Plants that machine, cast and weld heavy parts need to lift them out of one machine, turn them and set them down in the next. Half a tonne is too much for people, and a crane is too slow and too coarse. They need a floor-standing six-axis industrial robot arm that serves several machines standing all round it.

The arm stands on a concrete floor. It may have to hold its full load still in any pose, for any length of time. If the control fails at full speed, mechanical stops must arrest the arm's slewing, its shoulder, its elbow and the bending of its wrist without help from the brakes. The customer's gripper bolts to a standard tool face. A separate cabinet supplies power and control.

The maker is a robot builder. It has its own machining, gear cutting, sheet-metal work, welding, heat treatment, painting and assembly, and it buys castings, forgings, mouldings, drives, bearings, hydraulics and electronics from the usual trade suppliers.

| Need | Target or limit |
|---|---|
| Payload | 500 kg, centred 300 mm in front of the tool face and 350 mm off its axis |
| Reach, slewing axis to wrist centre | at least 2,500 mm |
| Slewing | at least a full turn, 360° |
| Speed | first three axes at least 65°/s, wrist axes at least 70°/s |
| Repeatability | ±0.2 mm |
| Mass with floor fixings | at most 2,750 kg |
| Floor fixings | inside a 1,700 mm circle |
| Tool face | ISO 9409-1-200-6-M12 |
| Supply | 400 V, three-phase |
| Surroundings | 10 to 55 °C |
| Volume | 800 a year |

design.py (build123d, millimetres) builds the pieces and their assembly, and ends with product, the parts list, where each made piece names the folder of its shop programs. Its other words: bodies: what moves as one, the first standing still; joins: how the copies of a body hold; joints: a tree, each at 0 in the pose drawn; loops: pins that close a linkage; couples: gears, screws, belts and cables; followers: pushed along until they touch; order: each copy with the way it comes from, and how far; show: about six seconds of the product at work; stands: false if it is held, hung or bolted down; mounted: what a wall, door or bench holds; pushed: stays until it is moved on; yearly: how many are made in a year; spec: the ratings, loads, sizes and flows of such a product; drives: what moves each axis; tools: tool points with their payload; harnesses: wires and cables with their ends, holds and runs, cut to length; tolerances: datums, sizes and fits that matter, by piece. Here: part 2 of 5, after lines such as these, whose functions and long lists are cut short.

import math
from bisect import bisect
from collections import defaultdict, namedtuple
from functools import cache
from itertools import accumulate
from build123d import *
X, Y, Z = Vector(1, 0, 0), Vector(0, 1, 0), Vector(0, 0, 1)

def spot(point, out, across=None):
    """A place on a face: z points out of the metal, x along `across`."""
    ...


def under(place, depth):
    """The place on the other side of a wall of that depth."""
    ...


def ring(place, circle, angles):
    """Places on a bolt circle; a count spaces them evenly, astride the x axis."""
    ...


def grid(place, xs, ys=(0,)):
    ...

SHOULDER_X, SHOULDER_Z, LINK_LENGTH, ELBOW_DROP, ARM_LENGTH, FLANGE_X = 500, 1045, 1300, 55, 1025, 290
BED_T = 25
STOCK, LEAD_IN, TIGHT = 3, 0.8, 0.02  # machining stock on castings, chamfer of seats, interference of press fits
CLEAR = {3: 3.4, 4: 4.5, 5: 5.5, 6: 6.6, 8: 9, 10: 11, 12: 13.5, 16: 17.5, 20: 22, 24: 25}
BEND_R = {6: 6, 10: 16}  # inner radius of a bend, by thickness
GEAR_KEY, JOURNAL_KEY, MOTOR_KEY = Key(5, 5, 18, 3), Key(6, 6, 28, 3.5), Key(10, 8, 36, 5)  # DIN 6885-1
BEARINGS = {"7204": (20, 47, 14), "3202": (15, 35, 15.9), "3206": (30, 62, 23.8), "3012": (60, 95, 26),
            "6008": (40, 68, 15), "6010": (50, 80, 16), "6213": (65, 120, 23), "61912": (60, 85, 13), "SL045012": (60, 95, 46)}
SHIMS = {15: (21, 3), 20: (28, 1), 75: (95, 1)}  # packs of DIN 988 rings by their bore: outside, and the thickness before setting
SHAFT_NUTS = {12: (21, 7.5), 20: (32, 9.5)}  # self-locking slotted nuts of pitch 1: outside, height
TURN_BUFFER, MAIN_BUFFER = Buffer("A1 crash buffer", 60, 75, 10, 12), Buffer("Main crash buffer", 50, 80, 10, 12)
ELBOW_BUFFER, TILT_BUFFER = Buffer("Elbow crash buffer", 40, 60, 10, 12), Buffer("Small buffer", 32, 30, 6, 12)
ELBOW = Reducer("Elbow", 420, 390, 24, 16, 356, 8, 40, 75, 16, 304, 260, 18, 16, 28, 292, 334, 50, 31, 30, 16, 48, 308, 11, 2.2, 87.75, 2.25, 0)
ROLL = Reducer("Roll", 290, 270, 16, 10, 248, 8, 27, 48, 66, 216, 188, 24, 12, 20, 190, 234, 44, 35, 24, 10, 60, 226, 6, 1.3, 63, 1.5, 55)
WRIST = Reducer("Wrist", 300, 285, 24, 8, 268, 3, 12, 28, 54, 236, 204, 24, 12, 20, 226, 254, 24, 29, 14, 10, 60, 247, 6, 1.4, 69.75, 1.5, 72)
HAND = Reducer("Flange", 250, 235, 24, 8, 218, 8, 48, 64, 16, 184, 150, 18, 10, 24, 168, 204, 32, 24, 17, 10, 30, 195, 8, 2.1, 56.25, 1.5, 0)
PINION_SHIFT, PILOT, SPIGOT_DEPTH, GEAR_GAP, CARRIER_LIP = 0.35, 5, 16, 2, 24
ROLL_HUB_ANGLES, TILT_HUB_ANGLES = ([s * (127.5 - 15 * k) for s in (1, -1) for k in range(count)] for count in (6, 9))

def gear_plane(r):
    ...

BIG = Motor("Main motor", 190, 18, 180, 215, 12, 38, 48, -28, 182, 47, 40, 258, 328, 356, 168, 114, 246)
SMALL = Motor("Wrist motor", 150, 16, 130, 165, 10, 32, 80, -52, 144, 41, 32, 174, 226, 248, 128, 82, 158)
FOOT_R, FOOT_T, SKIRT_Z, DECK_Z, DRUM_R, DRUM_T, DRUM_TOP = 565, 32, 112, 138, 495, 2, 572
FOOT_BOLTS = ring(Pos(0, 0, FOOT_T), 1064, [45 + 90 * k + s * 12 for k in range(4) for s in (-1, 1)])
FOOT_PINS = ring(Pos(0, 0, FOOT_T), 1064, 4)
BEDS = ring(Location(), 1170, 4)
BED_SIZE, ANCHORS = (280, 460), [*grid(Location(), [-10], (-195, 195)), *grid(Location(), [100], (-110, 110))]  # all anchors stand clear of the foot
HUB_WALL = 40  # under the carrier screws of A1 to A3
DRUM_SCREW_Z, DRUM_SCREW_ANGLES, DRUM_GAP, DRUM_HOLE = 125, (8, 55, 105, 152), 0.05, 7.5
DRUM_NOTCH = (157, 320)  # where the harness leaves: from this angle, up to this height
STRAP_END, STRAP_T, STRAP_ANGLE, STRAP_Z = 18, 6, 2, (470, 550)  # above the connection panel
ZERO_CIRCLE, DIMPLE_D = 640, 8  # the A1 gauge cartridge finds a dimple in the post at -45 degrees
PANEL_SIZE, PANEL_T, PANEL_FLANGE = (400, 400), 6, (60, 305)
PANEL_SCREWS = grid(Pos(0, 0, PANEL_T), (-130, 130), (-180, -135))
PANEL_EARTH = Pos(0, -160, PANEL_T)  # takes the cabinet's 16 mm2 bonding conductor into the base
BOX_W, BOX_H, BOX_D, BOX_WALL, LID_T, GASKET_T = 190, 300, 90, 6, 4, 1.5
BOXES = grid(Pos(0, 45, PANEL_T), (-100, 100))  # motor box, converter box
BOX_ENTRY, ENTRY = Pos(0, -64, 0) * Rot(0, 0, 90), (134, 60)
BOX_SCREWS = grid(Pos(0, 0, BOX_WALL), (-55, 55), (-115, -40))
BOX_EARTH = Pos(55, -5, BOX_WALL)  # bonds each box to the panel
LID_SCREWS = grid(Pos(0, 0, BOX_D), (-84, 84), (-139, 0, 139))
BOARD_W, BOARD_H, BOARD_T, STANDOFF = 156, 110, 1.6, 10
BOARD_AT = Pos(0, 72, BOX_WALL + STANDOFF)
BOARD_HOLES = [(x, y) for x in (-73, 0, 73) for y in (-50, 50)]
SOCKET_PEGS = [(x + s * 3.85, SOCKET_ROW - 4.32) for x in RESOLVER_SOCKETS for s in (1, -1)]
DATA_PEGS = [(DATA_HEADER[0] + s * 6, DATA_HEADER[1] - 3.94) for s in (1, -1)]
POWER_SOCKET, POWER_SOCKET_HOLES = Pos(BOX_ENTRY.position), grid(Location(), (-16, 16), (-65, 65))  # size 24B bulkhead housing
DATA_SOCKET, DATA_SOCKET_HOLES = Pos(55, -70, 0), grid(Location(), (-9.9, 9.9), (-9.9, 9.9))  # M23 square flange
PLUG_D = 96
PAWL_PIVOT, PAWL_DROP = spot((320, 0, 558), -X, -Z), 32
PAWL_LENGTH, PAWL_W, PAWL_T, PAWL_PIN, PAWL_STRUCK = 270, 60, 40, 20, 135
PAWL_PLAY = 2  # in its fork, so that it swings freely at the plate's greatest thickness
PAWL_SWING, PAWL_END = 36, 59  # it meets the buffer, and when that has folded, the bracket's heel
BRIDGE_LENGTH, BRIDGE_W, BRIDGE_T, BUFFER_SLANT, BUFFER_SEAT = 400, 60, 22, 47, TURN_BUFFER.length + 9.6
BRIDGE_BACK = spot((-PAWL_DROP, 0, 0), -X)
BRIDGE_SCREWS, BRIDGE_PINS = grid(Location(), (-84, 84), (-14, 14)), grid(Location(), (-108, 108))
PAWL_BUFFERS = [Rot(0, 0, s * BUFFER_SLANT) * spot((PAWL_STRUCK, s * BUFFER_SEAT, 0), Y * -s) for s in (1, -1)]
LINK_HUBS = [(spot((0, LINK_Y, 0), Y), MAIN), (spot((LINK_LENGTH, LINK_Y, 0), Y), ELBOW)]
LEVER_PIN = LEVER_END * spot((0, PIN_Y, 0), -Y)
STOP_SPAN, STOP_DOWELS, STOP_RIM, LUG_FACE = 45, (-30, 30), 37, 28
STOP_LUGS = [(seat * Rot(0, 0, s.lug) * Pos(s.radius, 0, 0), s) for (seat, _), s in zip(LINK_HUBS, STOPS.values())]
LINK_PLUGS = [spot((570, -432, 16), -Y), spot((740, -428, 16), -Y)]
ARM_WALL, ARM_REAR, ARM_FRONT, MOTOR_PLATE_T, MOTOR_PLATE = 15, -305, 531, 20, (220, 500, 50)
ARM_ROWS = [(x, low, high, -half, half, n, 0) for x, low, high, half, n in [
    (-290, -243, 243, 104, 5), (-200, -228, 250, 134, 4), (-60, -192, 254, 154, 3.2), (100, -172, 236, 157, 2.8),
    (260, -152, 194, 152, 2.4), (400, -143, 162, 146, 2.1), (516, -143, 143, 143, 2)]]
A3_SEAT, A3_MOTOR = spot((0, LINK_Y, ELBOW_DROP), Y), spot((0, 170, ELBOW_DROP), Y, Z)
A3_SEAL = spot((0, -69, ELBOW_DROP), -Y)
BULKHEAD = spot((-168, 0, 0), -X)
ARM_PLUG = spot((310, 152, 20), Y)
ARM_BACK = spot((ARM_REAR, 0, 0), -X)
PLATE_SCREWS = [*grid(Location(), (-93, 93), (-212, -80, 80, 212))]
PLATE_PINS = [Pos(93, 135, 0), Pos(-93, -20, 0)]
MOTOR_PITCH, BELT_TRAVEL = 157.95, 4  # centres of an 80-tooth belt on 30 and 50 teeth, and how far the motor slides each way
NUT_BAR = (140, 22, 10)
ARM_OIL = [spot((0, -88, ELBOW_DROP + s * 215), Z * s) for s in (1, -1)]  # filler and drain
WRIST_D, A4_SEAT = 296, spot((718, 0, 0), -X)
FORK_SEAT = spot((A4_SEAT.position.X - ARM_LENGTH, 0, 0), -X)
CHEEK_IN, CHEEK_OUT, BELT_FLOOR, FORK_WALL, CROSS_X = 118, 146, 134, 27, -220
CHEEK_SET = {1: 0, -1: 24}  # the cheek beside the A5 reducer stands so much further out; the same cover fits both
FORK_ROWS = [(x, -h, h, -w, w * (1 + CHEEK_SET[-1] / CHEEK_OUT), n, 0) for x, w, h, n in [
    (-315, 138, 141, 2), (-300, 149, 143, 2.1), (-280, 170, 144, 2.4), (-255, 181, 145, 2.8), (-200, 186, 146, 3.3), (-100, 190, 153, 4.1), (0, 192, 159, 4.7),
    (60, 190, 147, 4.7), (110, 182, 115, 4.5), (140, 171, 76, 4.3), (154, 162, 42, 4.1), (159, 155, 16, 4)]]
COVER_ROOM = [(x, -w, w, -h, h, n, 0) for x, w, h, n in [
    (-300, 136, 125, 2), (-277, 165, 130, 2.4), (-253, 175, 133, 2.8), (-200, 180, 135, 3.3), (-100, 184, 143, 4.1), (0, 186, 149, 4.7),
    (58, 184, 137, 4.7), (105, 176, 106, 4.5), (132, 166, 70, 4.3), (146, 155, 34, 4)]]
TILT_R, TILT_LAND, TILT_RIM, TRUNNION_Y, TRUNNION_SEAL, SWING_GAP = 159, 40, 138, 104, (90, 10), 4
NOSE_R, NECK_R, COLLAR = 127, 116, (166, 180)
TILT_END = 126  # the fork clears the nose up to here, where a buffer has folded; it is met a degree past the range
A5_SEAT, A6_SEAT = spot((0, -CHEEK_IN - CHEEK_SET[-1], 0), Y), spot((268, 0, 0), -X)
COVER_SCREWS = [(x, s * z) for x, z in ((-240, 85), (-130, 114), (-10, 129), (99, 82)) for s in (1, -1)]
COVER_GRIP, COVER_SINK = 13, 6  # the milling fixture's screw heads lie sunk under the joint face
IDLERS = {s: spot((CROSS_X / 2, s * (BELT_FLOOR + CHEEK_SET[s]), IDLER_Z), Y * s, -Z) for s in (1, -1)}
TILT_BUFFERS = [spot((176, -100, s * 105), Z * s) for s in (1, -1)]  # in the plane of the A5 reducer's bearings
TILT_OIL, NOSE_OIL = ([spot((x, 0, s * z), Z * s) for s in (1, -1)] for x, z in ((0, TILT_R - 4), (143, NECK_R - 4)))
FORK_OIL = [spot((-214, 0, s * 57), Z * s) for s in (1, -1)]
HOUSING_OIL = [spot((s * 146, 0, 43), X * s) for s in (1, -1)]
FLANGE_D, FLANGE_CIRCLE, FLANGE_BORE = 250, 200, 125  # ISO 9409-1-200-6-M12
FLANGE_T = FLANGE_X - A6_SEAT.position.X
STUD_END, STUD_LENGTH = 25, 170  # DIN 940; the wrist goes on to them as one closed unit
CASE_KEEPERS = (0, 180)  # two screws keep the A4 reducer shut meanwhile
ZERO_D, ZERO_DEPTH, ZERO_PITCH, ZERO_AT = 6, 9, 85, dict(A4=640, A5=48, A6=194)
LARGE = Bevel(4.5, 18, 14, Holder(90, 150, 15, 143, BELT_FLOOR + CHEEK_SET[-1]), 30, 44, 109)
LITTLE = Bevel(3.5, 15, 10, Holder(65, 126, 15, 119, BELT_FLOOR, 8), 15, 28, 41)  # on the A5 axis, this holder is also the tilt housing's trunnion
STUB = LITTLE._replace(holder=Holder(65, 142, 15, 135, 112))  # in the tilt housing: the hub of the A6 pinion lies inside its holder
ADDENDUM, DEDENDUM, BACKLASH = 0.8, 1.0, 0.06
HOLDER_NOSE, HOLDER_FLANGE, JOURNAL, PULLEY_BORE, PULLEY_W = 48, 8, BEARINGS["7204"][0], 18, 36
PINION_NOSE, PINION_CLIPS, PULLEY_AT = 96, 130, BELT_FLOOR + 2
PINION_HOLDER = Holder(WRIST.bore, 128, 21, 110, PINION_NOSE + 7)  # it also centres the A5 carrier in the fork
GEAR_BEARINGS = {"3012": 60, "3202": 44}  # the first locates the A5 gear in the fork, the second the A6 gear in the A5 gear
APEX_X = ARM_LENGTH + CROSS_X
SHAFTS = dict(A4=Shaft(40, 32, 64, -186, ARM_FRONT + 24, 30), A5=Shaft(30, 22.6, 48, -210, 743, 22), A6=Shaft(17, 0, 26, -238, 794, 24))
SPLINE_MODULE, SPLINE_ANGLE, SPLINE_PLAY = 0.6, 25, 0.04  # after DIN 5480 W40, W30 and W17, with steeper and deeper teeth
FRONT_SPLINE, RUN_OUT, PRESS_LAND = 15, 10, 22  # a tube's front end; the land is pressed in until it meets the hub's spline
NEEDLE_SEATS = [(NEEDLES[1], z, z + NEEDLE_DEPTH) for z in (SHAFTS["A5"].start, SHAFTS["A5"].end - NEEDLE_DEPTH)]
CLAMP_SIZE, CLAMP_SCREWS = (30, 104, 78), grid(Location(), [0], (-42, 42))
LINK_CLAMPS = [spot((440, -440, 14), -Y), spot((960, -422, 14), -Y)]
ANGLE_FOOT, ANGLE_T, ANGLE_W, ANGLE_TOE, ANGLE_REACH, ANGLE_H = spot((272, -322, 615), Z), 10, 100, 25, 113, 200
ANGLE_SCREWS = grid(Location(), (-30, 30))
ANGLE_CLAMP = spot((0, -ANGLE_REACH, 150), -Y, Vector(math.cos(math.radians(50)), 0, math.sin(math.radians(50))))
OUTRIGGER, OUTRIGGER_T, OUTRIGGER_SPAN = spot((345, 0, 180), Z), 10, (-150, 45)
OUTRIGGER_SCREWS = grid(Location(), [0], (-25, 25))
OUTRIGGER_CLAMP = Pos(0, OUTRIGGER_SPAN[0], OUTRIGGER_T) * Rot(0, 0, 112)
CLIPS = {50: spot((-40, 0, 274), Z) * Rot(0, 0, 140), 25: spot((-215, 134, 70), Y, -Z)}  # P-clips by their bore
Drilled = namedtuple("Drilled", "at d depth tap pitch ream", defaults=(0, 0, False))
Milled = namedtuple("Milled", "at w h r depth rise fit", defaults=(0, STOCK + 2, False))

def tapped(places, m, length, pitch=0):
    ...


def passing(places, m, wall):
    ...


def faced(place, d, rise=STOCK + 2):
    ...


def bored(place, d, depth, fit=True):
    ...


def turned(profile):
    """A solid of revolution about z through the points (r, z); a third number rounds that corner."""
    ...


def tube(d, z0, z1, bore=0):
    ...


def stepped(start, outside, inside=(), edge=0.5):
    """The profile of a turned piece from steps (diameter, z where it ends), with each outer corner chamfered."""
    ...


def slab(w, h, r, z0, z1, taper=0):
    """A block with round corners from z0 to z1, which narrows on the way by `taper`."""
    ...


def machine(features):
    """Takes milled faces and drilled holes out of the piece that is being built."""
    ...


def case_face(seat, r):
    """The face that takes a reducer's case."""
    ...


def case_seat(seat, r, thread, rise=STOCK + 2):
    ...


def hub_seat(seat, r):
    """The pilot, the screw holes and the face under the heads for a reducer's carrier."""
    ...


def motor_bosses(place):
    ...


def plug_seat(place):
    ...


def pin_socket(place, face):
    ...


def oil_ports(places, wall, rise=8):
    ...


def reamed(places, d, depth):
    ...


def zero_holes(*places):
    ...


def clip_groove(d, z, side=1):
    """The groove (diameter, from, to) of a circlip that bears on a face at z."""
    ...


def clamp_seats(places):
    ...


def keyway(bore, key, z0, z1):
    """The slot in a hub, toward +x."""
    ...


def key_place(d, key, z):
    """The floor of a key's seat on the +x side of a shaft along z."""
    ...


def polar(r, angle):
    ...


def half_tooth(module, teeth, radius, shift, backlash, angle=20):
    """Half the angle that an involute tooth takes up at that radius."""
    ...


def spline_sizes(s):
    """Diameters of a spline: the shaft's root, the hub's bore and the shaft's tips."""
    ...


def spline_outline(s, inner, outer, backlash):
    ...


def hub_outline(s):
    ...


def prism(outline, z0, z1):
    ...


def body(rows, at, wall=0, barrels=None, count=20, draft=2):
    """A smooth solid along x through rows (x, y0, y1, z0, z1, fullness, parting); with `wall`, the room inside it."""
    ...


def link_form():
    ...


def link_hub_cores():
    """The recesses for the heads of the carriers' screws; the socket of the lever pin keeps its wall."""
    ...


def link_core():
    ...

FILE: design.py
LINK_BUFFERS = {s.buffer: [place * spot((0, k * s.half, s.reducer.flange0 - s.t / 2), Y * k) for k in (1, -1)] for place, s in STOP_LUGS}
LINK_GAUGES = [place * spot((LUG_FACE, 0, s.reducer.flange0 - s.t / 2), X) for place, s in STOP_LUGS]
LINK_TOOLING = [p for seat, _ in LINK_HUBS for p in grid(seat, (-55, 55), (-55, 55))]  # holes for the milling fixture
LINK_CUTS = [
    *passing(LINK_TOOLING, 6, HUB_WALL), *(f for seat, r in LINK_HUBS for f in hub_seat(seat, r)), *pin_socket(LEVER_PIN, 140),
    *(Milled(place * Pos(0, k * (s.half + 12), 6), 100, 24, 11, rise=62) for place, s in STOP_LUGS for k in (1, -1)), *(f for b, places in LINK_BUFFERS.items() for f in tapped(places, b.m, b.stud + 3)),
    *(Milled(place * Pos(LUG_FACE + 12, 0, 6) * Rot(0, 0, 90), 2 * s.half + 24, 24, 11, rise=62) for place, s in STOP_LUGS), *(Drilled(p, 16, 64, 16, 1.5) for p in LINK_GAUGES),
    *(f for p in LINK_PLUGS for f in plug_seat(p)), *clamp_seats(LINK_CLAMPS)]


def make_link_arm():
    with BuildPart() as link:
        add(link_form(), clean=False)
        add([link_core(), *link_hub_cores()], mode=Mode.SUBTRACT, clean=False)
        machine(LINK_CUTS)
    return link.part


ELBOW_AXIS, ALONG_ARM = spot((0, 0, ELBOW_DROP), Y), spot((0, 0, 0), X)


def forearm_form():
    case, motor = case_face(A3_SEAT, ELBOW).position.Y - STOCK, A3_MOTOR.position.Y + STOCK
    with BuildPart() as form:
        add(body(ARM_ROWS, Plane.XZ), clean=False)
        add(ELBOW_AXIS * turned([(0, case), (215, case), (220, 0), (212, 70, 80), (140, motor), (0, motor)]), clean=False)
        add(ARM_BACK * slab(*MOTOR_PLATE, -32, STOCK), clean=False)
        add(ALONG_ARM * turned([(0, ARM_FRONT - 55), (136, ARM_FRONT - 55), (WRIST_D / 2, ARM_FRONT - 30, 20), (WRIST_D / 2, ARM_FRONT + STOCK), (0, ARM_FRONT + STOCK)]), clean=False)
        add([ARM_PLUG * turned([(0, STOCK), (58, STOCK), (70, -24), (0, -24)]), OUTRIGGER * slab(74, 96, 14, -30, STOCK, 3)], clean=False)
        add([p * turned([(0, STOCK), (13, STOCK), (20, -14), (0, -14)]) for p in CLIPS.values()], clean=False)
    return form.part


def forearm_core():
    room, neck, seal = ELBOW.spigot / 2 - STOCK, BIG.spigot / 2 - STOCK, A3_SEAL.position.Y
    with BuildPart() as core:
        add(body(ARM_ROWS, Plane.XZ, ARM_WALL), clean=False)
        add(ELBOW_AXIS * turned([(0, -124), (202, -124), (204, 0), (197, 66, 66), (133, 149), (0, 149)]), clean=False)
        # Wall of the A3 oil room, and bosses for the screws of the A3 motor
        add(ELBOW_AXIS * turned([(0, -200), (214, -200), (214, -108), (192, -98), (192, seal + 16), (0, seal + 16)]), mode=Mode.SUBTRACT, clean=False)
        add([*motor_bosses(A3_MOTOR), ALONG_ARM * tube(400, ARM_FRONT - 48, 700)], mode=Mode.SUBTRACT, clean=False)
        add(ARM_BACK * slab(400, 700, 0, -30, 50), mode=Mode.SUBTRACT, clean=False)
        # Cross web for the front bearing of the wrist shafts' pulleys
        add(BULKHEAD * slab(400, 120, 0, -22, STOCK), mode=Mode.SUBTRACT, clean=False)
        add([OUTRIGGER * slab(50, 90, 14, -44, 10), *(p * tube(30, -26, 0) for p in CLIPS.values()), *(p * tube(38, -40, 20) for p in ARM_OIL)], mode=Mode.SUBTRACT, clean=False)
        add([BULKHEAD * tube(72, -30, 10), ARM_BACK * slab(156, 430, 50, -45, 80), ALONG_ARM * tube(220, ARM_FRONT - 60, ARM_FRONT + 90), ARM_PLUG * tube(PLUG_D - 2 * STOCK, -50, 40)], clean=False)
        add(ELBOW_AXIS * turned([(0, -220), (room, -220), (room, seal - STOCK, 6), (33, seal - STOCK), (33, 100), (neck, 100), (neck, 220), (0, 220)]), clean=False)
    return core.part


ARM_NOSE = spot((ARM_FRONT, 0, 0), X)
FOREARM_CUTS = [
    faced(case_face(A3_SEAT, ELBOW), 440), *case_seat(A3_SEAT, ELBOW, 44)[1:], faced(A3_MOTOR, 296), bored(A3_MOTOR, BIG.spigot, 8), *tapped(ring(A3_MOTOR, BIG.circle, 4), BIG.m, 25),
    faced(A3_SEAL, 90), bored(A3_SEAL, 72, 8), *(faced(p, 28, 20) for p in ARM_OIL), *(Drilled(p, 16, 46, 18, 1.5) for p in ARM_OIL), *plug_seat(ARM_PLUG),
    Milled(ARM_BACK, MOTOR_PLATE[0] + 10, MOTOR_PLATE[1] + 10, MOTOR_PLATE[2] + 5), *tapped([ARM_BACK * p for p in PLATE_SCREWS], 10, 23), *(Drilled(ARM_BACK * p, 10, 18, ream=True) for p in PLATE_PINS),
    faced(BULKHEAD, 100), bored(BULKHEAD, BEARINGS["6010"][1], BEARINGS["6010"][2] + 0.3),
    faced(ARM_NOSE, WRIST_D + 8), bored(ARM_NOSE, 226, 8), *tapped(ring(ARM_NOSE, ROLL.case_circle, ROLL.case_count), ROLL.case_m, STUD_END + 3),
    Milled(OUTRIGGER, 84, 106, 12), *tapped([OUTRIGGER * p for p in OUTRIGGER_SCREWS], 10, 28), *(faced(p, 34) for p in CLIPS.values()), *tapped(CLIPS.values(), 6, 13)]


def make_forearm():
    with BuildPart() as arm:
        add(forearm_form(), clean=False)
        add(forearm_core(), mode=Mode.SUBTRACT, clean=False)
        machine(FOREARM_CUTS)
    return arm.part


ACROSS, FORK_THROAT = spot((0, 0, 0), Y), BEARINGS["3012"][1] - 2 * STOCK


@cache
def wrist_skin():
    """Fork and cheek covers are cut from this one body."""
    return body(FORK_ROWS, Plane.XZ, count=36, draft=0)


def fork_form():
    back, _, r = FORK_ROWS[0][:3]
    with BuildPart() as form:
        add(wrist_skin(), clean=False)
        add(ACROSS * slab(900, 900, 0, -CHEEK_OUT - CHEEK_SET[-1] - STOCK, CHEEK_OUT + STOCK), mode=Mode.INTERSECT, clean=False)
        # The deeper cheek is bevelled down to the A4 joint
        add(ALONG_ARM * turned([(r + 2, back - 1), (r + 82, back - 1), (r + 82, back + 33)]), mode=Mode.SUBTRACT, clean=False)
    return form.part


def fork_gap_core():
    """The room that the tilt housing sweeps, and two pockets for the screws into the A4 carrier. The buffers strike the two slants."""
    back, clear, half = math.radians(180 - TILT_END), NECK_R + SWING_GAP, CHEEK_IN + 2
    apex, reach = -clear / math.sin(back), 200
    with BuildPart() as core:
        with BuildSketch(Plane.XZ.offset(-half)):
            Polygon((apex, 0), (apex - reach / math.tan(back), -reach), (reach, -reach), (reach, reach), (apex - reach / math.tan(back), reach), align=None)
            Circle(TILT_R + SWING_GAP)
        extrude(amount=2 * half + CHEEK_SET[-1])
        # A saddle at each end of the swing takes the nose's collar and the tool flange
        saddle = turned([(0, COLLAR[0] - 5), (NECK_R, COLLAR[0] - 5), (NOSE_R + SWING_GAP, COLLAR[1] - 2), (NOSE_R + SWING_GAP, FLANGE_X + 10), (0, FLANGE_X + 10)])
        for angle in (TILT_END, TILT_END - 10):
            add([Rot(0, s * angle, 0) * ALONG_ARM * Rot(0, 0, 180) * saddle for s in (1, -1)])
        add([A5_SEAT * tube(WRIST.hub, -10, STOCK), ACROSS * tube(112, TRUNNION_Y + 4, CHEEK_OUT)], mode=Mode.SUBTRACT)
        add([under(FORK_SEAT, FORK_WALL) * Pos(0, s * 88) * slab(160, 58, 18, STOCK, 120) for s in (1, -1)])
    return core.part


def fork_gear_core():
    """The bevel gears' oil room."""
    near, far = LITTLE.holder.seat - 36, 36 - LARGE.holder.seat
    with BuildPart() as core:
        add(Pos(CROSS_X, 0, 0) * ACROSS * turned([(0, far - 100), (42, far - 100), (42, far - 6), (48, far), (48, near), (29.5, near + 6), (29.5, near + 100), (0, near + 100)]))
        add(FORK_SEAT * tube(FORK_THROAT, -85, 50))
    return core.part


def cheek_face(x, side, y=CHEEK_OUT, z=0):
    return spot((x, side * (y + CHEEK_SET[side]), z), Y * side)


def holder_screws(place, holder):
    return ring(place, holder.d + holder.rim + 1, holder.screws)


def holder_seat(floor, holder, depth):
    return [faced(floor, holder.d + 2 * holder.rim + 3, 25), bored(floor, holder.d, depth), *tapped(holder_screws(floor, holder), 6, 15)]


FORK_ZEROS = [spot((ZERO_AT["A4"] + ZERO_PITCH - ARM_LENGTH, 0, 141), Z), spot((0, ZERO_AT["A5"] + ZERO_PITCH, 149), Z)]
FORK_HUB_SCREWS = ring(under(FORK_SEAT, FORK_WALL), ROLL.hub_circle, ROLL_HUB_ANGLES)
CHEEK_HUB_SCREWS = ring(cheek_face(0, -1), WRIST.hub_circle, TILT_HUB_ANGLES)
# Holes for the fixtures on which the fork is bored; those through the A6 cheek are closed with screws afterwards
FORK_TOOLING, CHEEK_TOOLING = grid(FORK_SEAT, (-27, 27), (-69, 69)), ring(cheek_face(0, 1), WRIST.hub_circle, (22.5, 127.5, -22.5, -127.5))
NUT_WAY = Milled(spot((-270, 0, 12 - ROLL.case_circle / 2), -Z), 130, 24, 12, rise=28)  # as A4 is turned, a socket reaches each of the wrist's nuts through it
FORK_CUTS = [
    *passing(FORK_TOOLING, 6, FORK_WALL + STOCK), *tapped(CHEEK_TOOLING, 8, CHEEK_OUT - CHEEK_IN + 2), faced(FORK_SEAT * Pos(0, 0, PILOT), 300), bored(FORK_SEAT * Pos(0, 0, PILOT), ROLL.hub, PILOT),
    bored(FORK_SEAT, BEARINGS["3012"][1], BEARINGS["3012"][2] + 2 * SHIMS[75][1]),
    *(faced(p, 21) for p in FORK_HUB_SCREWS), *passing([under(p, FORK_WALL) for p in FORK_HUB_SCREWS], ROLL.hub_m, FORK_WALL + STOCK),
    *(Milled(cheek_face(-75, s), 500, 320, 110) for s in (1, -1)), *(Milled(cheek_face(CROSS_X / 2, s, BELT_FLOOR, 5), 126 - CROSS_X, 126, 62, rise=15) for s in (1, -1)),
    *(f for s, gear in ((-1, LARGE), (1, LITTLE)) for f in holder_seat(spot((CROSS_X, s * gear.holder.seat, 0), Y * s), gear.holder, 36)),
    *holder_seat(cheek_face(0, 1, LITTLE.holder.seat), LITTLE.holder, 19), *holder_seat(cheek_face(0, -1, PINION_HOLDER.seat), PINION_HOLDER, 15),
    *tapped(IDLERS.values(), 8, 22), *passing(CHEEK_HUB_SCREWS, WRIST.hub_m, CHEEK_OUT - CHEEK_IN + STOCK),
    *tapped([cheek_face(x, s, z=z) for x, z in COVER_SCREWS for s in (1, -1)], 6, 15), *oil_ports(FORK_OIL, 18), NUT_WAY,
    *(faced(p, 14, 8) for p in FORK_ZEROS), *zero_holes(*FORK_ZEROS)]


def make_fork():
    with BuildPart() as fork:
        add(fork_form(), clean=False)
        add([fork_gap_core(), fork_gear_core()], mode=Mode.SUBTRACT, clean=False)
        add(A5_SEAT * tube(WRIST.hub + 10, 0, STOCK + 1), mode=Mode.SUBTRACT, clean=False)
        machine(FORK_CUTS)
    return fork.part


COVER_HEADS = [spot((x, CHEEK_OUT + COVER_GRIP, z), Y) for x, z in COVER_SCREWS]
COVER_CUTS = [Milled(under(cheek_face(-75, 1), 0), 500, 320, 110), *(faced(p, 13, 45) for p in COVER_HEADS), *passing([under(p, COVER_GRIP) for p in COVER_HEADS], 6, COVER_GRIP)]


def cover_form():
    with BuildPart() as form:
        add(wrist_skin(), clean=False)
        add(ACROSS * slab(900, 900, 0, CHEEK_OUT - STOCK, 300), mode=Mode.INTERSECT, clean=False)
    return form.part


def cover_core():
    with BuildPart() as core:
        add(body(COVER_ROOM, Plane.XY, count=26, draft=0), clean=False)
        add(ACROSS * slab(900, 900, 0, CHEEK_OUT - 2 * STOCK, 300), mode=Mode.INTERSECT, clean=False)
        add([p * turned([(0, COVER_SINK - COVER_GRIP), (8, COVER_SINK - COVER_GRIP), (9, -30), (12, -30), (15, 60), (0, 60)]) for p in COVER_HEADS], mode=Mode.SUBTRACT, clean=False)
    return core.part


def make_cheek_cover():
    with BuildPart() as cover:
        add(cover_form(), clean=False)
        add(cover_core(), mode=Mode.SUBTRACT, clean=False)
        machine(COVER_CUTS)
    return cover.part


NOSE_FACE, TRUNNION_FACE, BEVEL_WALL = case_face(A6_SEAT, HAND), spot((0, TRUNNION_Y, 0), Y), spot((STUB.holder.seat, 0, 0), X)
TILT_FACE, RIM_FACE, TRUNNION_BOSS = case_face(A5_SEAT, WRIST), spot((0, -TILT_RIM, 0), -Y), spot((0, 60, 0), -Y)
TRUNNION_SHOULDER, TILT_RECESS = under(TRUNNION_FACE, TRUNNION_SEAL[1]), WRIST.od + 2
# The trunnion's bearing shares the load with the A5 reducer's; its outer ring lies between the shoulder and a circlip
TRUNNION_BORE, TRUNNION_CLIP = BEARINGS["6213"][1:]
TILT_ZEROS = [spot((0, ZERO_AT["A5"], TILT_R - 2), Z), spot((ZERO_AT["A6"], 0, NOSE_R - 1), Z)]
# The wall between the two oil rooms stands 4 clear of the A5 reducer's spur gears, and 5 of the A6 reducer's
PARTITION = (122, A6_SEAT.position.X - gear_plane(HAND) - HAND.gear - 5)


def tilt_form():
    nose, rim = NOSE_FACE.position.X + STOCK, -TILT_RIM - STOCK
    with BuildPart() as form:
        # At the back, the land round the middle is milled true with the A5 seats; it locates the housing while the nose is bored
        add(ACROSS * turned([(0, rim), (TILT_R - 2.2, rim), (TILT_R, -TILT_LAND / 2), (TILT_R, TILT_LAND / 2), (TILT_R - 2, TRUNNION_Y - 4, 16), (72, TRUNNION_Y - 1.5), (68, TRUNNION_Y + STOCK), (0, TRUNNION_Y + STOCK)]))
        add(ALONG_ARM * turned([(0, 60), (84, 60), (NECK_R, 116, 20), (NECK_R, COLLAR[0]), (NOSE_R, COLLAR[1], 6), (NOSE_R, nose), (0, nose)]))
        # A square shoulder on the neck carries the two buffers
        add(Pos(145, 0, 0) * ACROSS * slab(110, 220, 6, 0, -120, 1.2))
    return form.part


def tilt_core():
    face, (back, floor), wall = TILT_FACE.position.Y - STOCK, PARTITION, BEVEL_WALL.position.X + STOCK
    recess, seat, nose, bore, seal = (d / 2 - STOCK for d in (TILT_RECESS, WRIST.spigot, HAND.spigot, TRUNNION_BORE, TRUNNION_SEAL[0]))
    seat_end, boss, shoulder = TILT_FACE.position.Y + WRIST.guide, TRUNNION_BOSS.position.Y - STOCK, TRUNNION_SHOULDER.position.Y - STOCK
    with BuildPart() as core:
        add(ACROSS * turned([(0, seat_end), (seat, seat_end), (144, seat_end + 12, 6), (144, 87, 10), (80, 88), (74, boss), (bore, boss), (bore, shoulder), (seal, shoulder), (seal, 160), (0, 160)]))
        # The partition, and a boss that keeps the A5 zero hole blind
        add([ALONG_ARM * tube(300, back, 200), TILT_ZEROS[0] * turned([(0, -22), (12, -22), (22, -8), (0, -8)])], mode=Mode.SUBTRACT)
        add(ACROSS * turned([(0, -190), (recess, -190), (recess, face), (seat, face), (seat, seat_end - 4), (seat + 4, seat_end), (seat + 4, seat_end + WRIST.hold + 3), (0, seat_end + WRIST.hold + 3)]))
        add(ALONG_ARM * turned([(0, 100), (29.5, 100), (29.5, wall), (52, wall), (57, floor), (nose, floor, 4), (nose, 260), (0, 260)]))
        # Two pockets in the partition lead to the A6 reducer's plugs
        add([p * spot((0, 0, -24), X) * slab(30, 20, 5, -12, 16) for p in NOSE_OIL])
    return core.part


TILT_CUTS = [
    faced(RIM_FACE, 2 * TILT_R + 4), faced(TILT_FACE, TILT_RECESS, 30), *case_seat(A5_SEAT, WRIST, 21)[1:],
    faced(TRUNNION_BOSS, 156), bored(TRUNNION_BOSS, TRUNNION_BORE - 3 * TIGHT, TRUNNION_SHOULDER.position.Y - TRUNNION_BOSS.position.Y),
    faced(TRUNNION_FACE, 150), bored(TRUNNION_FACE, TRUNNION_SEAL[0], TRUNNION_SEAL[1] + 1),
    faced(NOSE_FACE, 2 * NOSE_R + 8), bored(NOSE_FACE, HAND.spigot, HAND.guide + HAND.hold + 2), *case_seat(A6_SEAT, HAND, 21)[2:],
    faced(BEVEL_WALL, 100), bored(BEVEL_WALL, STUB.holder.d, 21), *tapped(holder_screws(BEVEL_WALL, STUB.holder), 6, 23),
    *(Milled(p, 60, 50, 11, rise=8) for p in TILT_BUFFERS), *tapped(TILT_BUFFERS, TILT_BUFFER.m, TILT_BUFFER.stud + 2), *oil_ports(TILT_OIL + NOSE_OIL, 18),
    *(faced(p, 14) for p in TILT_ZEROS), *zero_holes(*TILT_ZEROS)]


def make_tilt_housing():
    with BuildPart() as housing:
        add(tilt_form())
        add(tilt_core(), mode=Mode.SUBTRACT)
        machine(TILT_CUTS)
        add(TRUNNION_SHOULDER * tube(*clip_groove(TRUNNION_BORE, TRUNNION_CLIP)), mode=Mode.SUBTRACT, clean=False)
    return housing.part


BOARD_POSTS = [BOARD_AT * Pos(x, y, -STANDOFF) for x, y in BOARD_HOLES]
BOX_CUTS = [
    Milled(under(Location(), 0), BOX_W + 10, BOX_H + 10, 12), Milled(Pos(0, 0, BOX_D), BOX_W + 10, BOX_H + 10, 12), Milled(under(BOX_ENTRY, 0), *ENTRY, ENTRY[1] / 2, BOX_WALL + 3),
    *(faced(p, 14) for p in BOX_SCREWS + BOARD_POSTS), faced(BOX_EARTH, 36), *passing([under(p, BOX_WALL) for p in (*BOX_SCREWS, BOX_EARTH)], 6, BOX_WALL),
    *tapped([under(p, BOX_WALL) for p in BOARD_POSTS], 3, BOX_WALL + 3), *tapped(LID_SCREWS, 6, 14)]


def box_form():
    return slab(BOX_W, BOX_H, 12, BOX_D + STOCK, -STOCK, 1.2)


def box_core():
    with BuildPart() as core:
        add(slab(BOX_W - 2 * BOX_WALL, BOX_H - 2 * BOX_WALL, 9, BOX_D + STOCK, BOX_WALL + 1.5, 1.6))
        fillet(core.edges().group_by(Axis.Z)[0], 3)
        add([p * turned([(0, STOCK), (7, STOCK), (8.8, 2 - BOX_D), (0, 2 - BOX_D)]) for p in LID_SCREWS], mode=Mode.SUBTRACT)
    return core.part


def make_connection_box():
    with BuildPart() as box:
        add(box_form())
        add(box_core(), mode=Mode.SUBTRACT)
        machine(BOX_CUTS)
    return box.part


# ==== Sheet and plate

BED_BOLTS = [BEDS[0].inverse() * p * Pos(0, 0, -FOOT_T) for p in FOOT_BOLTS[:2]]
BED_CUTS = [*tapped(BED_BOLTS, 24, BED_T + 6), Drilled(BEDS[0].inverse() * FOOT_PINS[0] * Pos(0, 0, -FOOT_T), 20, BED_T + 3, ream=True), *passing(ANCHORS, 20, BED_T)]


def make_bed_plate():
    with BuildPart() as plate:
        add(slab(*BED_SIZE, 20, -BED_T, 0))
        machine(BED_CUTS)
    return plate.part


def shell_sector(radius, thickness, start, end, z0, z1):
    with BuildPart() as sector:
        with BuildSketch(Plane.XZ.rotated((0, 0, start))):
            Polygon((radius - thickness, z0), (radius, z0), (radius, z1), (radius - thickness, z1), align=None)
        revolve(axis=Axis.Z, revolution_arc=end - start)
    return sector.part


STRAP_SCREWS = [Rot(0, 0, s * STRAP_ANGLE) * spot((DRUM_R - DRUM_T, 0, z), X) for s in (1, -1) for z in STRAP_Z]
DRUM_HOLES = [*((a, DRUM_SCREW_Z) for a in DRUM_SCREW_ANGLES), *((a, z) for a in (STRAP_ANGLE, 180 - STRAP_ANGLE) for z in STRAP_Z)]
STRAP_CUTS = tapped(STRAP_SCREWS, 6, STRAP_T + 2)


def make_left_drum_half():
    with BuildPart() as drum:
        add(shell_sector(DRUM_R, DRUM_T, DRUM_GAP, 180 - DRUM_GAP, SKIRT_Z, DRUM_TOP))
        add(shell_sector(DRUM_R + 5, 15, DRUM_NOTCH[0], 181, 0, DRUM_NOTCH[1]), mode=Mode.SUBTRACT)
        machine([Drilled(Rot(0, 0, a) * spot((DRUM_R, 0, z), X), DRUM_HOLE, 4) for a, z in DRUM_HOLES])
    return drum.part


def make_right_drum_half():
    with BuildPart() as drum:
        add(make_left_drum_half())
        mirror(about=Plane.XZ, mode=Mode.REPLACE)
    return drum.part


def make_seam_strap():
    with BuildPart() as strap:
        add(shell_sector(DRUM_R - DRUM_T, STRAP_T, -2 * STRAP_ANGLE, 2 * STRAP_ANGLE, STRAP_Z[0] - STRAP_END, STRAP_Z[1] + STRAP_END))
        machine(STRAP_CUTS)
    return strap.part


PANEL_TAPS = tapped([box * p * Pos(0, 0, -BOX_WALL) for box in BOXES for p in (*BOX_SCREWS, BOX_EARTH)], 6, PANEL_T + 2)
PANEL_HOLES = [*passing(PANEL_SCREWS, 10, PANEL_T), *passing([PANEL_EARTH], 8, PANEL_T), *(Milled(box * BOX_ENTRY, ENTRY[0] + 1, ENTRY[1] + 1, (ENTRY[1] + 1) / 2, PANEL_T + 1) for box in BOXES)]


def bent_leg(thickness, height, width):
    """A flange with its bend: it leaves a sheet on z = 0 at x = 0 and stands up."""
    inner, outer = BEND_R[thickness], BEND_R[thickness] + thickness
    with BuildPart() as leg:
        with BuildSketch(Plane.XZ):
            with Locations((0, outer)):
                Circle(outer)
                Circle(inner, mode=Mode.SUBTRACT)
            Rectangle(outer, outer, align=Align.MIN, mode=Mode.INTERSECT)
            with Locations((inner, outer)):
                Rectangle(thickness, height - outer, align=Align.MIN)
        extrude(amount=width / 2, both=True)
    return leg.part


def make_connection_panel():
    with BuildPart() as panel:
        add(slab(*PANEL_SIZE, 0, 0, PANEL_T))
        # Side flanges close the gap to the drum
        leg = bent_leg(PANEL_T, *PANEL_FLANGE)
        add([Pos(s * PANEL_SIZE[0] / 2, (PANEL_SIZE[1] - PANEL_FLANGE[1]) / 2, PANEL_T) * Rot(180, 0, 90 - 90 * s) * leg for s in (1, -1)])
        add([Pos(s * PANEL_SIZE[0] / 2, -PANEL_FLANGE[1]) * slab(2 * PANEL_T, PANEL_SIZE[1], 0, -1, PANEL_T + 1) for s in (1, -1)], mode=Mode.SUBTRACT)
        machine(PANEL_TAPS + PANEL_HOLES)
    return panel.part


def on_lid(places):
    return [Pos(p.position.X, p.position.Y, LID_T) for p in places]


POWER_LID_TAPS, DATA_LID_TAPS = tapped(on_lid(POWER_SOCKET * p for p in POWER_SOCKET_HOLES), 4, LID_T + 2), tapped(on_lid(DATA_SOCKET * p for p in DATA_SOCKET_HOLES), 3, LID_T + 2)


def lid(thickness, opening, taps=()):
    with BuildPart() as part:
        add(slab(BOX_W, BOX_H, 12, 0, thickness))
        add(opening, mode=Mode.SUBTRACT)
        machine([*passing(on_lid(LID_SCREWS), 6, LID_T), *taps])
    return part.part


def make_motor_box_lid():
    return lid(LID_T, POWER_SOCKET * slab(36, 113, 3, -1, 5), POWER_LID_TAPS)


def make_converter_box_lid():
    return lid(LID_T, DATA_SOCKET * tube(20.2, -1, 5), DATA_LID_TAPS)


def make_lid_gasket():
    with BuildPart() as opening:
        add(slab(BOX_W - 16, BOX_H - 16, 6, -1, 5))
        add([p * tube(16, -5, 5) for p in on_lid(LID_SCREWS)], mode=Mode.SUBTRACT)
    return lid(GASKET_T, opening.part)

ANGLE_TAPS = tapped([ANGLE_CLAMP * p for p in CLAMP_SCREWS], 8, ANGLE_T + 3)


def make_shoulder_cable_bracket():
    flat = ANGLE_REACH - ANGLE_T - BEND_R[ANGLE_T]
    with BuildPart() as bracket:
        add(Pos(0, (ANGLE_TOE - flat) / 2) * slab(ANGLE_W, ANGLE_TOE + flat, 0, 0, ANGLE_T))
        add(Pos(0, -flat) * Rot(0, 0, -90) * bent_leg(ANGLE_T, ANGLE_H, ANGLE_W))
        machine([*passing([Pos(0, 0, ANGLE_T) * p for p in ANGLE_SCREWS], 10, ANGLE_T), *ANGLE_TAPS])
    return bracket.part


OUTRIGGER_TAPS = tapped([OUTRIGGER_CLAMP * p for p in CLAMP_SCREWS], 8, OUTRIGGER_T + 3)


def make_elbow_cable_bracket():
    far, near = OUTRIGGER_SPAN
    with BuildPart() as bracket:
        add([Pos(0, (far + near) / 2) * slab(60, near - far, 12, 0, OUTRIGGER_T), OUTRIGGER_CLAMP * slab(40, 114, 12, -OUTRIGGER_T, 0)])
        machine([*passing([Pos(0, 0, OUTRIGGER_T) * p for p in OUTRIGGER_SCREWS], 10, OUTRIGGER_T), *OUTRIGGER_TAPS])
    return bracket.part


def stop_block_holes(s):
    r, top = s.reducer, Pos(0, 0, s.t)
    return [*passing(ring(top, r.case_circle, [(k - 2.5) * 360 / r.case_count for k in range(6)]), r.case_m, s.t), *reamed(ring(top, r.case_circle, STOP_DOWELS), s.dowel, s.t + 3),
            Drilled(Rot(0, 0, -s.zero) * spot((s.radius - STOP_RIM, 0, s.t / 2), X), DIMPLE_D, 0.5)]


def make_stop_block(s):
    """An arc on a dowel and a diamond pin, under six of a reducer's case screws; its tooth stands square to the buffer. It is turned over for the other end."""
    inner, outer, tip, face = s.reducer.case_circle / 2 - 18, s.radius - STOP_RIM, s.radius + s.buffer.d / 2 + 8, s.half + s.buffer.length
    a, b, c, d = (polar(r, math.radians(k * STOP_SPAN)) for r, k in ((outer, 1), (inner, 1), (inner, -1), (outer, -1)))
    tooth = [Vector(p).rotate(Axis.Z, -s.lead) for p in ((math.sqrt(outer ** 2 - face ** 2), face), (tip, face), (tip, face + 35), (outer, face + 90))]
    with BuildPart() as block:
        with BuildSketch() as outline:
            with BuildLine():
                Polyline(*tooth, a, b)
                RadiusArc(b, c, inner)
                Line(c, d)
                RadiusArc(d, tooth[0], -outer)
            make_face()
            fillet(outline.vertices(), 8)
        extrude(amount=s.t)
        machine(stop_block_holes(s))
    return block.part


BRIDGE_CUTS = [
    Milled(BRIDGE_BACK, 130, PAWL_T + PAWL_PLAY, 9, 2 * PAWL_DROP + 1), *reamed([Pos(0, 0, BRIDGE_W / 2)], PAWL_PIN, BRIDGE_W + 3), *tapped(PAWL_BUFFERS, TURN_BUFFER.m, TURN_BUFFER.stud + 3),
    *passing([BRIDGE_BACK * p for p in BRIDGE_SCREWS], 12, BRIDGE_T), *reamed([BRIDGE_BACK * p for p in BRIDGE_PINS], PAWL_PIN, BRIDGE_T + 3)]


def make_trailing_stop_bracket():
    """A bridge with a fork for the pawl; its two slanted ears lead the buffers' thrust up into the column, and end in the heels that back the pawl."""
    def slanted(angle, along, aside):
        return tuple(Vector(along, aside).rotate(Axis.Z, angle))[:2]
    waist, (inner, outer) = BRIDGE_T - PAWL_DROP, (PAWL_STRUCK - TURN_BUFFER.d / 2 - 7, PAWL_STRUCK + TURN_BUFFER.d / 2 + 11)
    ear = [slanted(BUFFER_SLANT, along, BUFFER_SEAT) for along in (inner, outer)]
    heel = [slanted(PAWL_END, along, PAWL_W / 2) for along in (outer + 8, outer + 30)]
    side = [(PAWL_DROP, 25), (waist, 55), (waist, ear[0][1] - 12), *ear, *heel, (heel[1][0] - 12, BRIDGE_LENGTH / 2), (-PAWL_DROP, BRIDGE_LENGTH / 2)]
    with BuildPart() as bracket:
        with BuildSketch() as outline:
            Polygon(*side, *[(x, -y) for x, y in side[::-1]], align=None)
            fillet(outline.vertices().group_by(Axis.X)[1], 12)
            fillet(outline.vertices().filter_by(lambda v: abs(v.X - ear[1][0]) < 0.01), 11)
        extrude(amount=BRIDGE_W / 2, both=True)
        machine(BRIDGE_CUTS)
    return bracket.part


PAWL_CUTS = [Drilled(Pos(0, 0, PAWL_T), PAWL_PIN + 0.5, PAWL_T + 3)]


def make_trailing_stop():
    with BuildPart() as pawl:
        with BuildSketch():
            with Locations((PAWL_LENGTH / 2, 0)):
                SlotCenterToCenter(PAWL_LENGTH, PAWL_W)
        extrude(amount=PAWL_T)
        machine(PAWL_CUTS)
    return pawl.part


def make_converter_board():
    with BuildPart() as board:
        with BuildSketch():
            Rectangle(BOARD_W, BOARD_H)
            for d, places in ((3.2, BOARD_HOLES), (3, SOCKET_PEGS), (1.02, DATA_PEGS)):
                with Locations(*places):
                    Circle(d / 2, mode=Mode.SUBTRACT)
        extrude(amount=BOARD_T)
    return board.part


# ==== Wrist drive

PLATE_BACK = Pos(0, 0, MOTOR_PLATE_T)
PLATE_FRONT, PLATE_SEAT = under(Location(), 0), 12
# The belted motors slide in their pilots; each is screwed to two bars, and a screw in the plate's edge draws the outer bar to tension the belt
BELTED_SEATS = [PLATE_BACK * Rot(0, 0, turn) * Pos(MOTOR_PITCH, 0) for turn in (90, -90)]
BOLT_SQUARE = SMALL.circle / math.sqrt(8)
NUT_BARS = [under(seat * Pos(s * BOLT_SQUARE, 0) * Rot(0, 0, 90), MOTOR_PLATE_T - NUT_BAR[2] - 1) for seat in BELTED_SEATS for s in (1, -1)]
DRAW_SCREWS = [spot((0, s * MOTOR_PLATE[1] / 2, NUT_BAR[2] / 2 + 1), Y * s) for s in (1, -1)]


def sliding(place, d, depth):
    return Milled(place, d + 2 * BELT_TRAVEL, d, d / 2, depth)


PULLEY_WAYS = [sliding(p, 90, MOTOR_PLATE_T + 1) for p in BELTED_SEATS]
MOTOR_PLATE_CUTS = [
    bored(PLATE_BACK, SMALL.spigot, PILOT + 0.5), *(sliding(p, SMALL.spigot, PILOT + 0.5) for p in BELTED_SEATS), *tapped(ring(PLATE_BACK, SMALL.circle, 4), SMALL.m, MOTOR_PLATE_T + 4),
    *(sliding(p, CLEAR[SMALL.m], MOTOR_PLATE_T - NUT_BAR[2]) for seat in BELTED_SEATS for p in grid(seat, *[(-BOLT_SQUARE, BOLT_SQUARE)] * 2)),
    *(Milled(p * Pos(0, 0, NUT_BAR[2] + 1), NUT_BAR[0] + 2, NUT_BAR[1] + 2 * BELT_TRAVEL + 1, 7, NUT_BAR[2] + 1) for p in NUT_BARS), *passing(DRAW_SCREWS, 5, 18),
    bored(PLATE_FRONT, BEARINGS["61912"][1] - 6, MOTOR_PLATE_T - PILOT, False), bored(PLATE_FRONT, BEARINGS["61912"][1], PLATE_SEAT),
    *passing([PLATE_BACK * p for p in PLATE_SCREWS], 10, MOTOR_PLATE_T), *reamed([PLATE_BACK * p for p in PLATE_PINS], 10, MOTOR_PLATE_T + 2)]
NUT_BAR_CUTS = [*tapped(grid(Pos(0, 0, NUT_BAR[2]), (-BOLT_SQUARE, BOLT_SQUARE)), SMALL.m, NUT_BAR[2] + 3), *tapped([spot((0, NUT_BAR[1] / 2, NUT_BAR[2] / 2), Y)], 5, NUT_BAR[1] + 2)]


def make_nut_bar():
    with BuildPart() as bar:
        add(slab(*NUT_BAR[:2], 7, 0, NUT_BAR[2]))
        machine(NUT_BAR_CUTS)
    return bar.part


def make_motor_plate():
    with BuildPart() as plate:
        add(slab(*MOTOR_PLATE, 0, MOTOR_PLATE_T))
        machine(PULLEY_WAYS + MOTOR_PLATE_CUTS)
    return plate.part


HOUSING_LENGTH, HOUSING_BEARING = case_face(A4_SEAT, ROLL).position.X - ARM_FRONT, 10
HOUSING_CLIP, HOUSING_FRONT = HOUSING_BEARING + BEARINGS["6010"][2], Pos(0, 0, HOUSING_LENGTH)
HOUSING = stepped(-6, [(225.9, 0), (WRIST_D, HOUSING_LENGTH)],
                  [(68, 2), (60, 6), (72, HOUSING_BEARING), (BEARINGS["6010"][1], 33), (ROLL.spigot, HOUSING_LENGTH)], LEAD_IN)
HOUSING_CUTS = [*passing(ring(HOUSING_FRONT, ROLL.case_circle, ROLL.case_count), ROLL.case_m, HOUSING_LENGTH), *tapped(ring(HOUSING_FRONT, ROLL.case_circle, CASE_KEEPERS), 6, 16),
                *oil_ports(HOUSING_OIL, 28), *zero_holes(spot((0, WRIST_D / 2, ZERO_AT["A4"] - ARM_FRONT), Y))]


def make_wrist_input_housing():
    with BuildPart() as housing:
        add(turned(HOUSING))
        add(tube(*clip_groove(80, HOUSING_CLIP)), mode=Mode.SUBTRACT)
        machine(HOUSING_CUTS)
    return housing.part


FLANGE = stepped(-FLANGE_T - PILOT, [(HAND.hub + 10, -FLANGE_T), (FLANGE_D, 0)], [(HAND.hub, -FLANGE_T), (100, -8), (FLANGE_BORE, 0)], LEAD_IN)
FLANGE_SCREWS = ring(Pos(0, 0, -11), HAND.hub_circle, HAND.hub_count)
FLANGE_CUTS = [
    *(faced(p, 18, 12) for p in FLANGE_SCREWS), *passing(FLANGE_SCREWS, HAND.hub_m, FLANGE_T - 11),
    *tapped(ring(Location(), FLANGE_CIRCLE, 6), 12, FLANGE_T + 4), Drilled(Pos(FLANGE_CIRCLE / 2, 0), 12, 16, ream=True),
    *zero_holes(spot((0, FLANGE_D / 2, ZERO_AT["A6"] + ZERO_PITCH - FLANGE_X), Y))]


def make_tool_flange():
    with BuildPart() as flange:
        add(turned(FLANGE))
        machine(FLANGE_CUTS)
    return flange.part


def key_seat(d, key, z):
    return Milled(key_place(d, key, z), key.length, key.w, key.w / 2, 0, key.sunk + 1)


def cone_distance(gear):
    return gear.module * gear.teeth / math.sqrt(2)


def bevel_front(gear):
    return round((cone_distance(gear) - gear.face) / math.sqrt(2) + 1, 1)


def bevel_head(gear):
    """The blank of a mitre gear, as (r, z) from its front over the tips to its back."""
    cone, tip = cone_distance(gear), ADDENDUM * gear.module
    r, z = ((cone + s * tip) / math.sqrt(2) for s in (1, -1))
    back = round((cone + DEDENDUM * gear.module + 2.5) / math.sqrt(2), 1)
    return [(bevel_front(gear) * r / z, bevel_front(gear)), (r, z), (r + z - back, back)]


def bevel_flank(gear, share):
    """A point of a gap's flank on the back cone, from the root (0) to past the tip (1); the gap lies about +x."""
    cone = cone_distance(gear)
    height = gear.module * (share * (ADDENDUM + DEDENDUM + 0.1) - DEDENDUM)
    angle = math.pi / gear.teeth - math.sqrt(2) * half_tooth(gear.module, gear.teeth * math.sqrt(2), cone + height, 0, BACKLASH * gear.module / 2)
    return Vector(*polar((cone + height) / math.sqrt(2), angle), (cone - height) / math.sqrt(2))


def bevel_gaps(gear):
    middle, wires = Vector(1, 0, 1).normalized(), []
    for distance in (bevel_front(gear), cone_distance(gear) + 2):
        side = [p * (distance / p.dot(middle)) for p in (bevel_flank(gear, k / 6) for k in range(7))]
        other = [Vector(p.X, -p.Y, p.Z) for p in side[::-1]]
        wires.append(Wire([Edge.make_spline(side), Edge.make_line(side[-1], other[0]), Edge.make_spline(other), Edge.make_line(other[-1], side[0])]))
    gap = Solid.make_loft(wires, True)
    return [Rot(0, 0, 360 * k / gear.teeth) * gap for k in range(gear.teeth)]


def hub_spline_end(axis):
    """Where a tube's land meets the spline of its front hub."""
    return SHAFTS[axis].end - FRONT_SPLINE - RUN_OUT


GEAR_SPLINE = (GEAR_BEARINGS["3202"] + BEARINGS["3202"][2], APEX_X - hub_spline_end("A5"))
GEAR_JOURNAL = (BEARINGS["3012"][0] + TIGHT, GEAR_BEARINGS["3012"], GEAR_BEARINGS["3012"] + BEARINGS["3012"][2])


def bevel_gear_profile(gear):
    head, bore, front = bevel_head(gear), gear.bore / 2, bevel_front(gear)
    back = [(gear.hub / 2, gear.back - 0.5), (gear.hub / 2 - 0.5, gear.back), (bore + 0.5, gear.back), (bore, gear.back - 0.5)]
    if gear is LITTLE:
        return [(bore + 0.5, front), *head, (gear.hub / 2, head[-1][1]), *back, (bore, front + 0.5)]
    (d, start, end), seat, spline = GEAR_JOURNAL, BEARINGS["3202"][1] / 2, spline_sizes(SHAFTS["A5"])[1] / 2
    return [(seat + 0.5, front), *head, (d / 2 + 4, head[-1][1]), (d / 2 + 4, start), (d / 2, start), (d / 2, end - LEAD_IN), (d / 2 - LEAD_IN, end), (gear.hub / 2, end), *back,
            (bore, GEAR_SPLINE[1]), (spline, GEAR_SPLINE[1]), (spline, GEAR_SPLINE[0] + 1), (spline + 1, GEAR_SPLINE[0]), (seat, GEAR_SPLINE[0]), (seat, front + 0.5)]


def make_bevel_gear(gear):
    with BuildPart() as part:
        add(turned(bevel_gear_profile(gear)))
        add(bevel_gaps(gear), mode=Mode.SUBTRACT, clean=False)
        if gear is LITTLE:
            add(keyway(gear.bore, GEAR_KEY, 0, gear.back + 1), mode=Mode.SUBTRACT, clean=False)
        else:
            add([prism(hub_outline(SHAFTS["A5"]), GEAR_SPLINE[0] - 1, GEAR_SPLINE[1] + 1), tube(*clip_groove(35, GEAR_BEARINGS["3202"], -1))], mode=Mode.SUBTRACT, clean=False)
    return part.part


# On the A6 shaft a nut clamps gear, shims and bearing against a shoulder
GEAR_SEAT = (LITTLE.bore + TIGHT, APEX_X - GEAR_SPLINE[0], APEX_X - bevel_front(LITTLE) - 1.5)
GEAR_KEY_AT = APEX_X - LITTLE.back + GEAR_KEY.length / 2 + 0.2


def drive_shaft_profile(axis):
    s = SHAFTS[axis]
    tip, shoulder = spline_sizes(s)[2] / 2, s.start + s.plug + RUN_OUT
    rear = [(s.bore / 2, s.start), (tip - 1, s.start), (tip, s.start + 1), (tip, shoulder)]
    if s.bore:
        r, land = (s.d + TIGHT) / 2, hub_spline_end(axis)
        return [*rear, (r, shoulder), (r, land), (tip, land), (tip, s.end - 1), (tip - 1, s.end), (s.bore / 2, s.end)]
    d, start, end = GEAR_SEAT
    return [*rear, (s.d / 2, shoulder), (s.d / 2, start), (d / 2, start), (d / 2, end - 0.5), (d / 2 - 0.5, end), (6, end), (6, s.end - LEAD_IN), (6 - LEAD_IN, s.end), (0, s.end)]


def shaft_splines(axis):
    s = SHAFTS[axis]
    return [(s.start, s.start + s.plug), *([(s.end - FRONT_SPLINE, s.end)] if s.bore else [])]


def shaft_reliefs(axis):
    """Where the hob and the threading tool run out: (diameter, from, to)."""
    s = SHAFTS[axis]
    d, land = math.floor(spline_sizes(s)[0]), hub_spline_end(axis)
    return [(d, s.start + s.plug, s.start + s.plug + RUN_OUT), (d, land, land + RUN_OUT) if s.bore else (10.4, GEAR_SEAT[2], GEAR_SEAT[2] + 2)]


def make_drive_shaft(axis):
    """The A6 shaft is case hardened and ground to h6: the needles run on it."""
    s = SHAFTS[axis]
    teeth = spline_outline(s, spline_sizes(s)[0], s.d, SPLINE_PLAY)
    with BuildPart() as shaft:
        add(turned(drive_shaft_profile(axis)))
        add([tube(s.d + 2, z0, z1, d) for d, z0, z1 in shaft_reliefs(axis)], mode=Mode.SUBTRACT)
        add([tube(s.d + 2, z0 - 1, z1 + 1) - prism(teeth, z0 - 2, z1 + 2) for z0, z1 in shaft_splines(axis)], mode=Mode.SUBTRACT, clean=False)
        if axis == "A5":
            add([tube(*seat) for seat in NEEDLE_SEATS], mode=Mode.SUBTRACT, clean=False)
        if axis == "A6":
            machine([key_seat(LITTLE.bore, GEAR_KEY, GEAR_KEY_AT)])
    return shaft.part


# A nut preloads the two bearings of a bevel shaft, back to back; shims behind the head set the depth of its mesh
PULLEY_KEY_AT = PULLEY_AT + PULLEY_W / 2


def nut_at(gear):
    return gear.holder.seal - 18


def thread_end(gear):
    return nut_at(gear) + SHAFT_NUTS[JOURNAL][1] + 1


def nut_relief(gear):
    return JOURNAL - 1.6, nut_at(gear) - 2, nut_at(gear)


def key_at(gear):
    return PULLEY_KEY_AT + gear.holder.seal - BELT_FLOOR


def bevel_seats(gear):
    return [(JOURNAL + TIGHT, HOLDER_NOSE - SHIMS[JOURNAL][1], HOLDER_NOSE + 16), (JOURNAL - TIGHT / 2, HOLDER_NOSE + 16, nut_at(gear) - 1), (PULLEY_BORE + TIGHT, thread_end(gear), key_at(gear) + PULLEY_W / 2)]


def bevel_shaft_profile(gear):
    head, r, (*journals, (d, start, end)) = bevel_head(gear), JOURNAL / 2, bevel_seats(gear)
    return [(0, bevel_front(gear)), *head, (r + 4, head[-1][1]), (r + 4, journals[0][1]), *((size / 2, z) for size, *ends in journals for z in ends),
            (r, nut_at(gear) - 1), (r, start - 0.6), (r - 0.6, start), (d / 2, start), (d / 2, end - LEAD_IN), (d / 2 - LEAD_IN, end), (0, end)]


def make_bevel_shaft(gear):
    d, *relief = nut_relief(gear)
    with BuildPart() as part:
        add(turned(bevel_shaft_profile(gear)))
        add([*bevel_gaps(gear), tube(JOURNAL + 2, *relief, d)], mode=Mode.SUBTRACT, clean=False)
        machine([key_seat(PULLEY_BORE, JOURNAL_KEY, key_at(gear))])
    return part.part


def holder_bearings(holder):
    return HOLDER_NOSE, holder.seal - 18 - BEARINGS["7204"][2]


PINION_BEARING = PINION_CLIPS - BEARINGS["3206"][2]


def holder_profile(holder):
    if holder is PINION_HOLDER:
        seat, start, end = BEARINGS["3206"][1], PINION_NOSE, PULLEY_AT - 1
        inside = [(seat, holder.seal), (seat - 7, PINION_BEARING), (seat, end)]
    else:
        (_, seat, width), start, end = BEARINGS["7204"], HOLDER_NOSE, holder.seat + HOLDER_FLANGE
        inside = [(seat, start + width), (seat - 5, holder_bearings(holder)[1]), (seat, end)]
    return stepped(start, [(holder.d - 0.04, holder.seat), (holder.d + 2 * holder.rim, end)], inside)


def holder_groove(holder):
    return holder.d - 3, holder.ring - 1.35, holder.ring + 1.35


def holder_heads(holder):
    return holder_screws(Pos(0, 0, holder.seat + 3.5), holder)


def holder_cuts(holder):
    return [*(faced(p, 11, 6) for p in holder_heads(holder)), *passing(holder_heads(holder), 6, 3.5)]
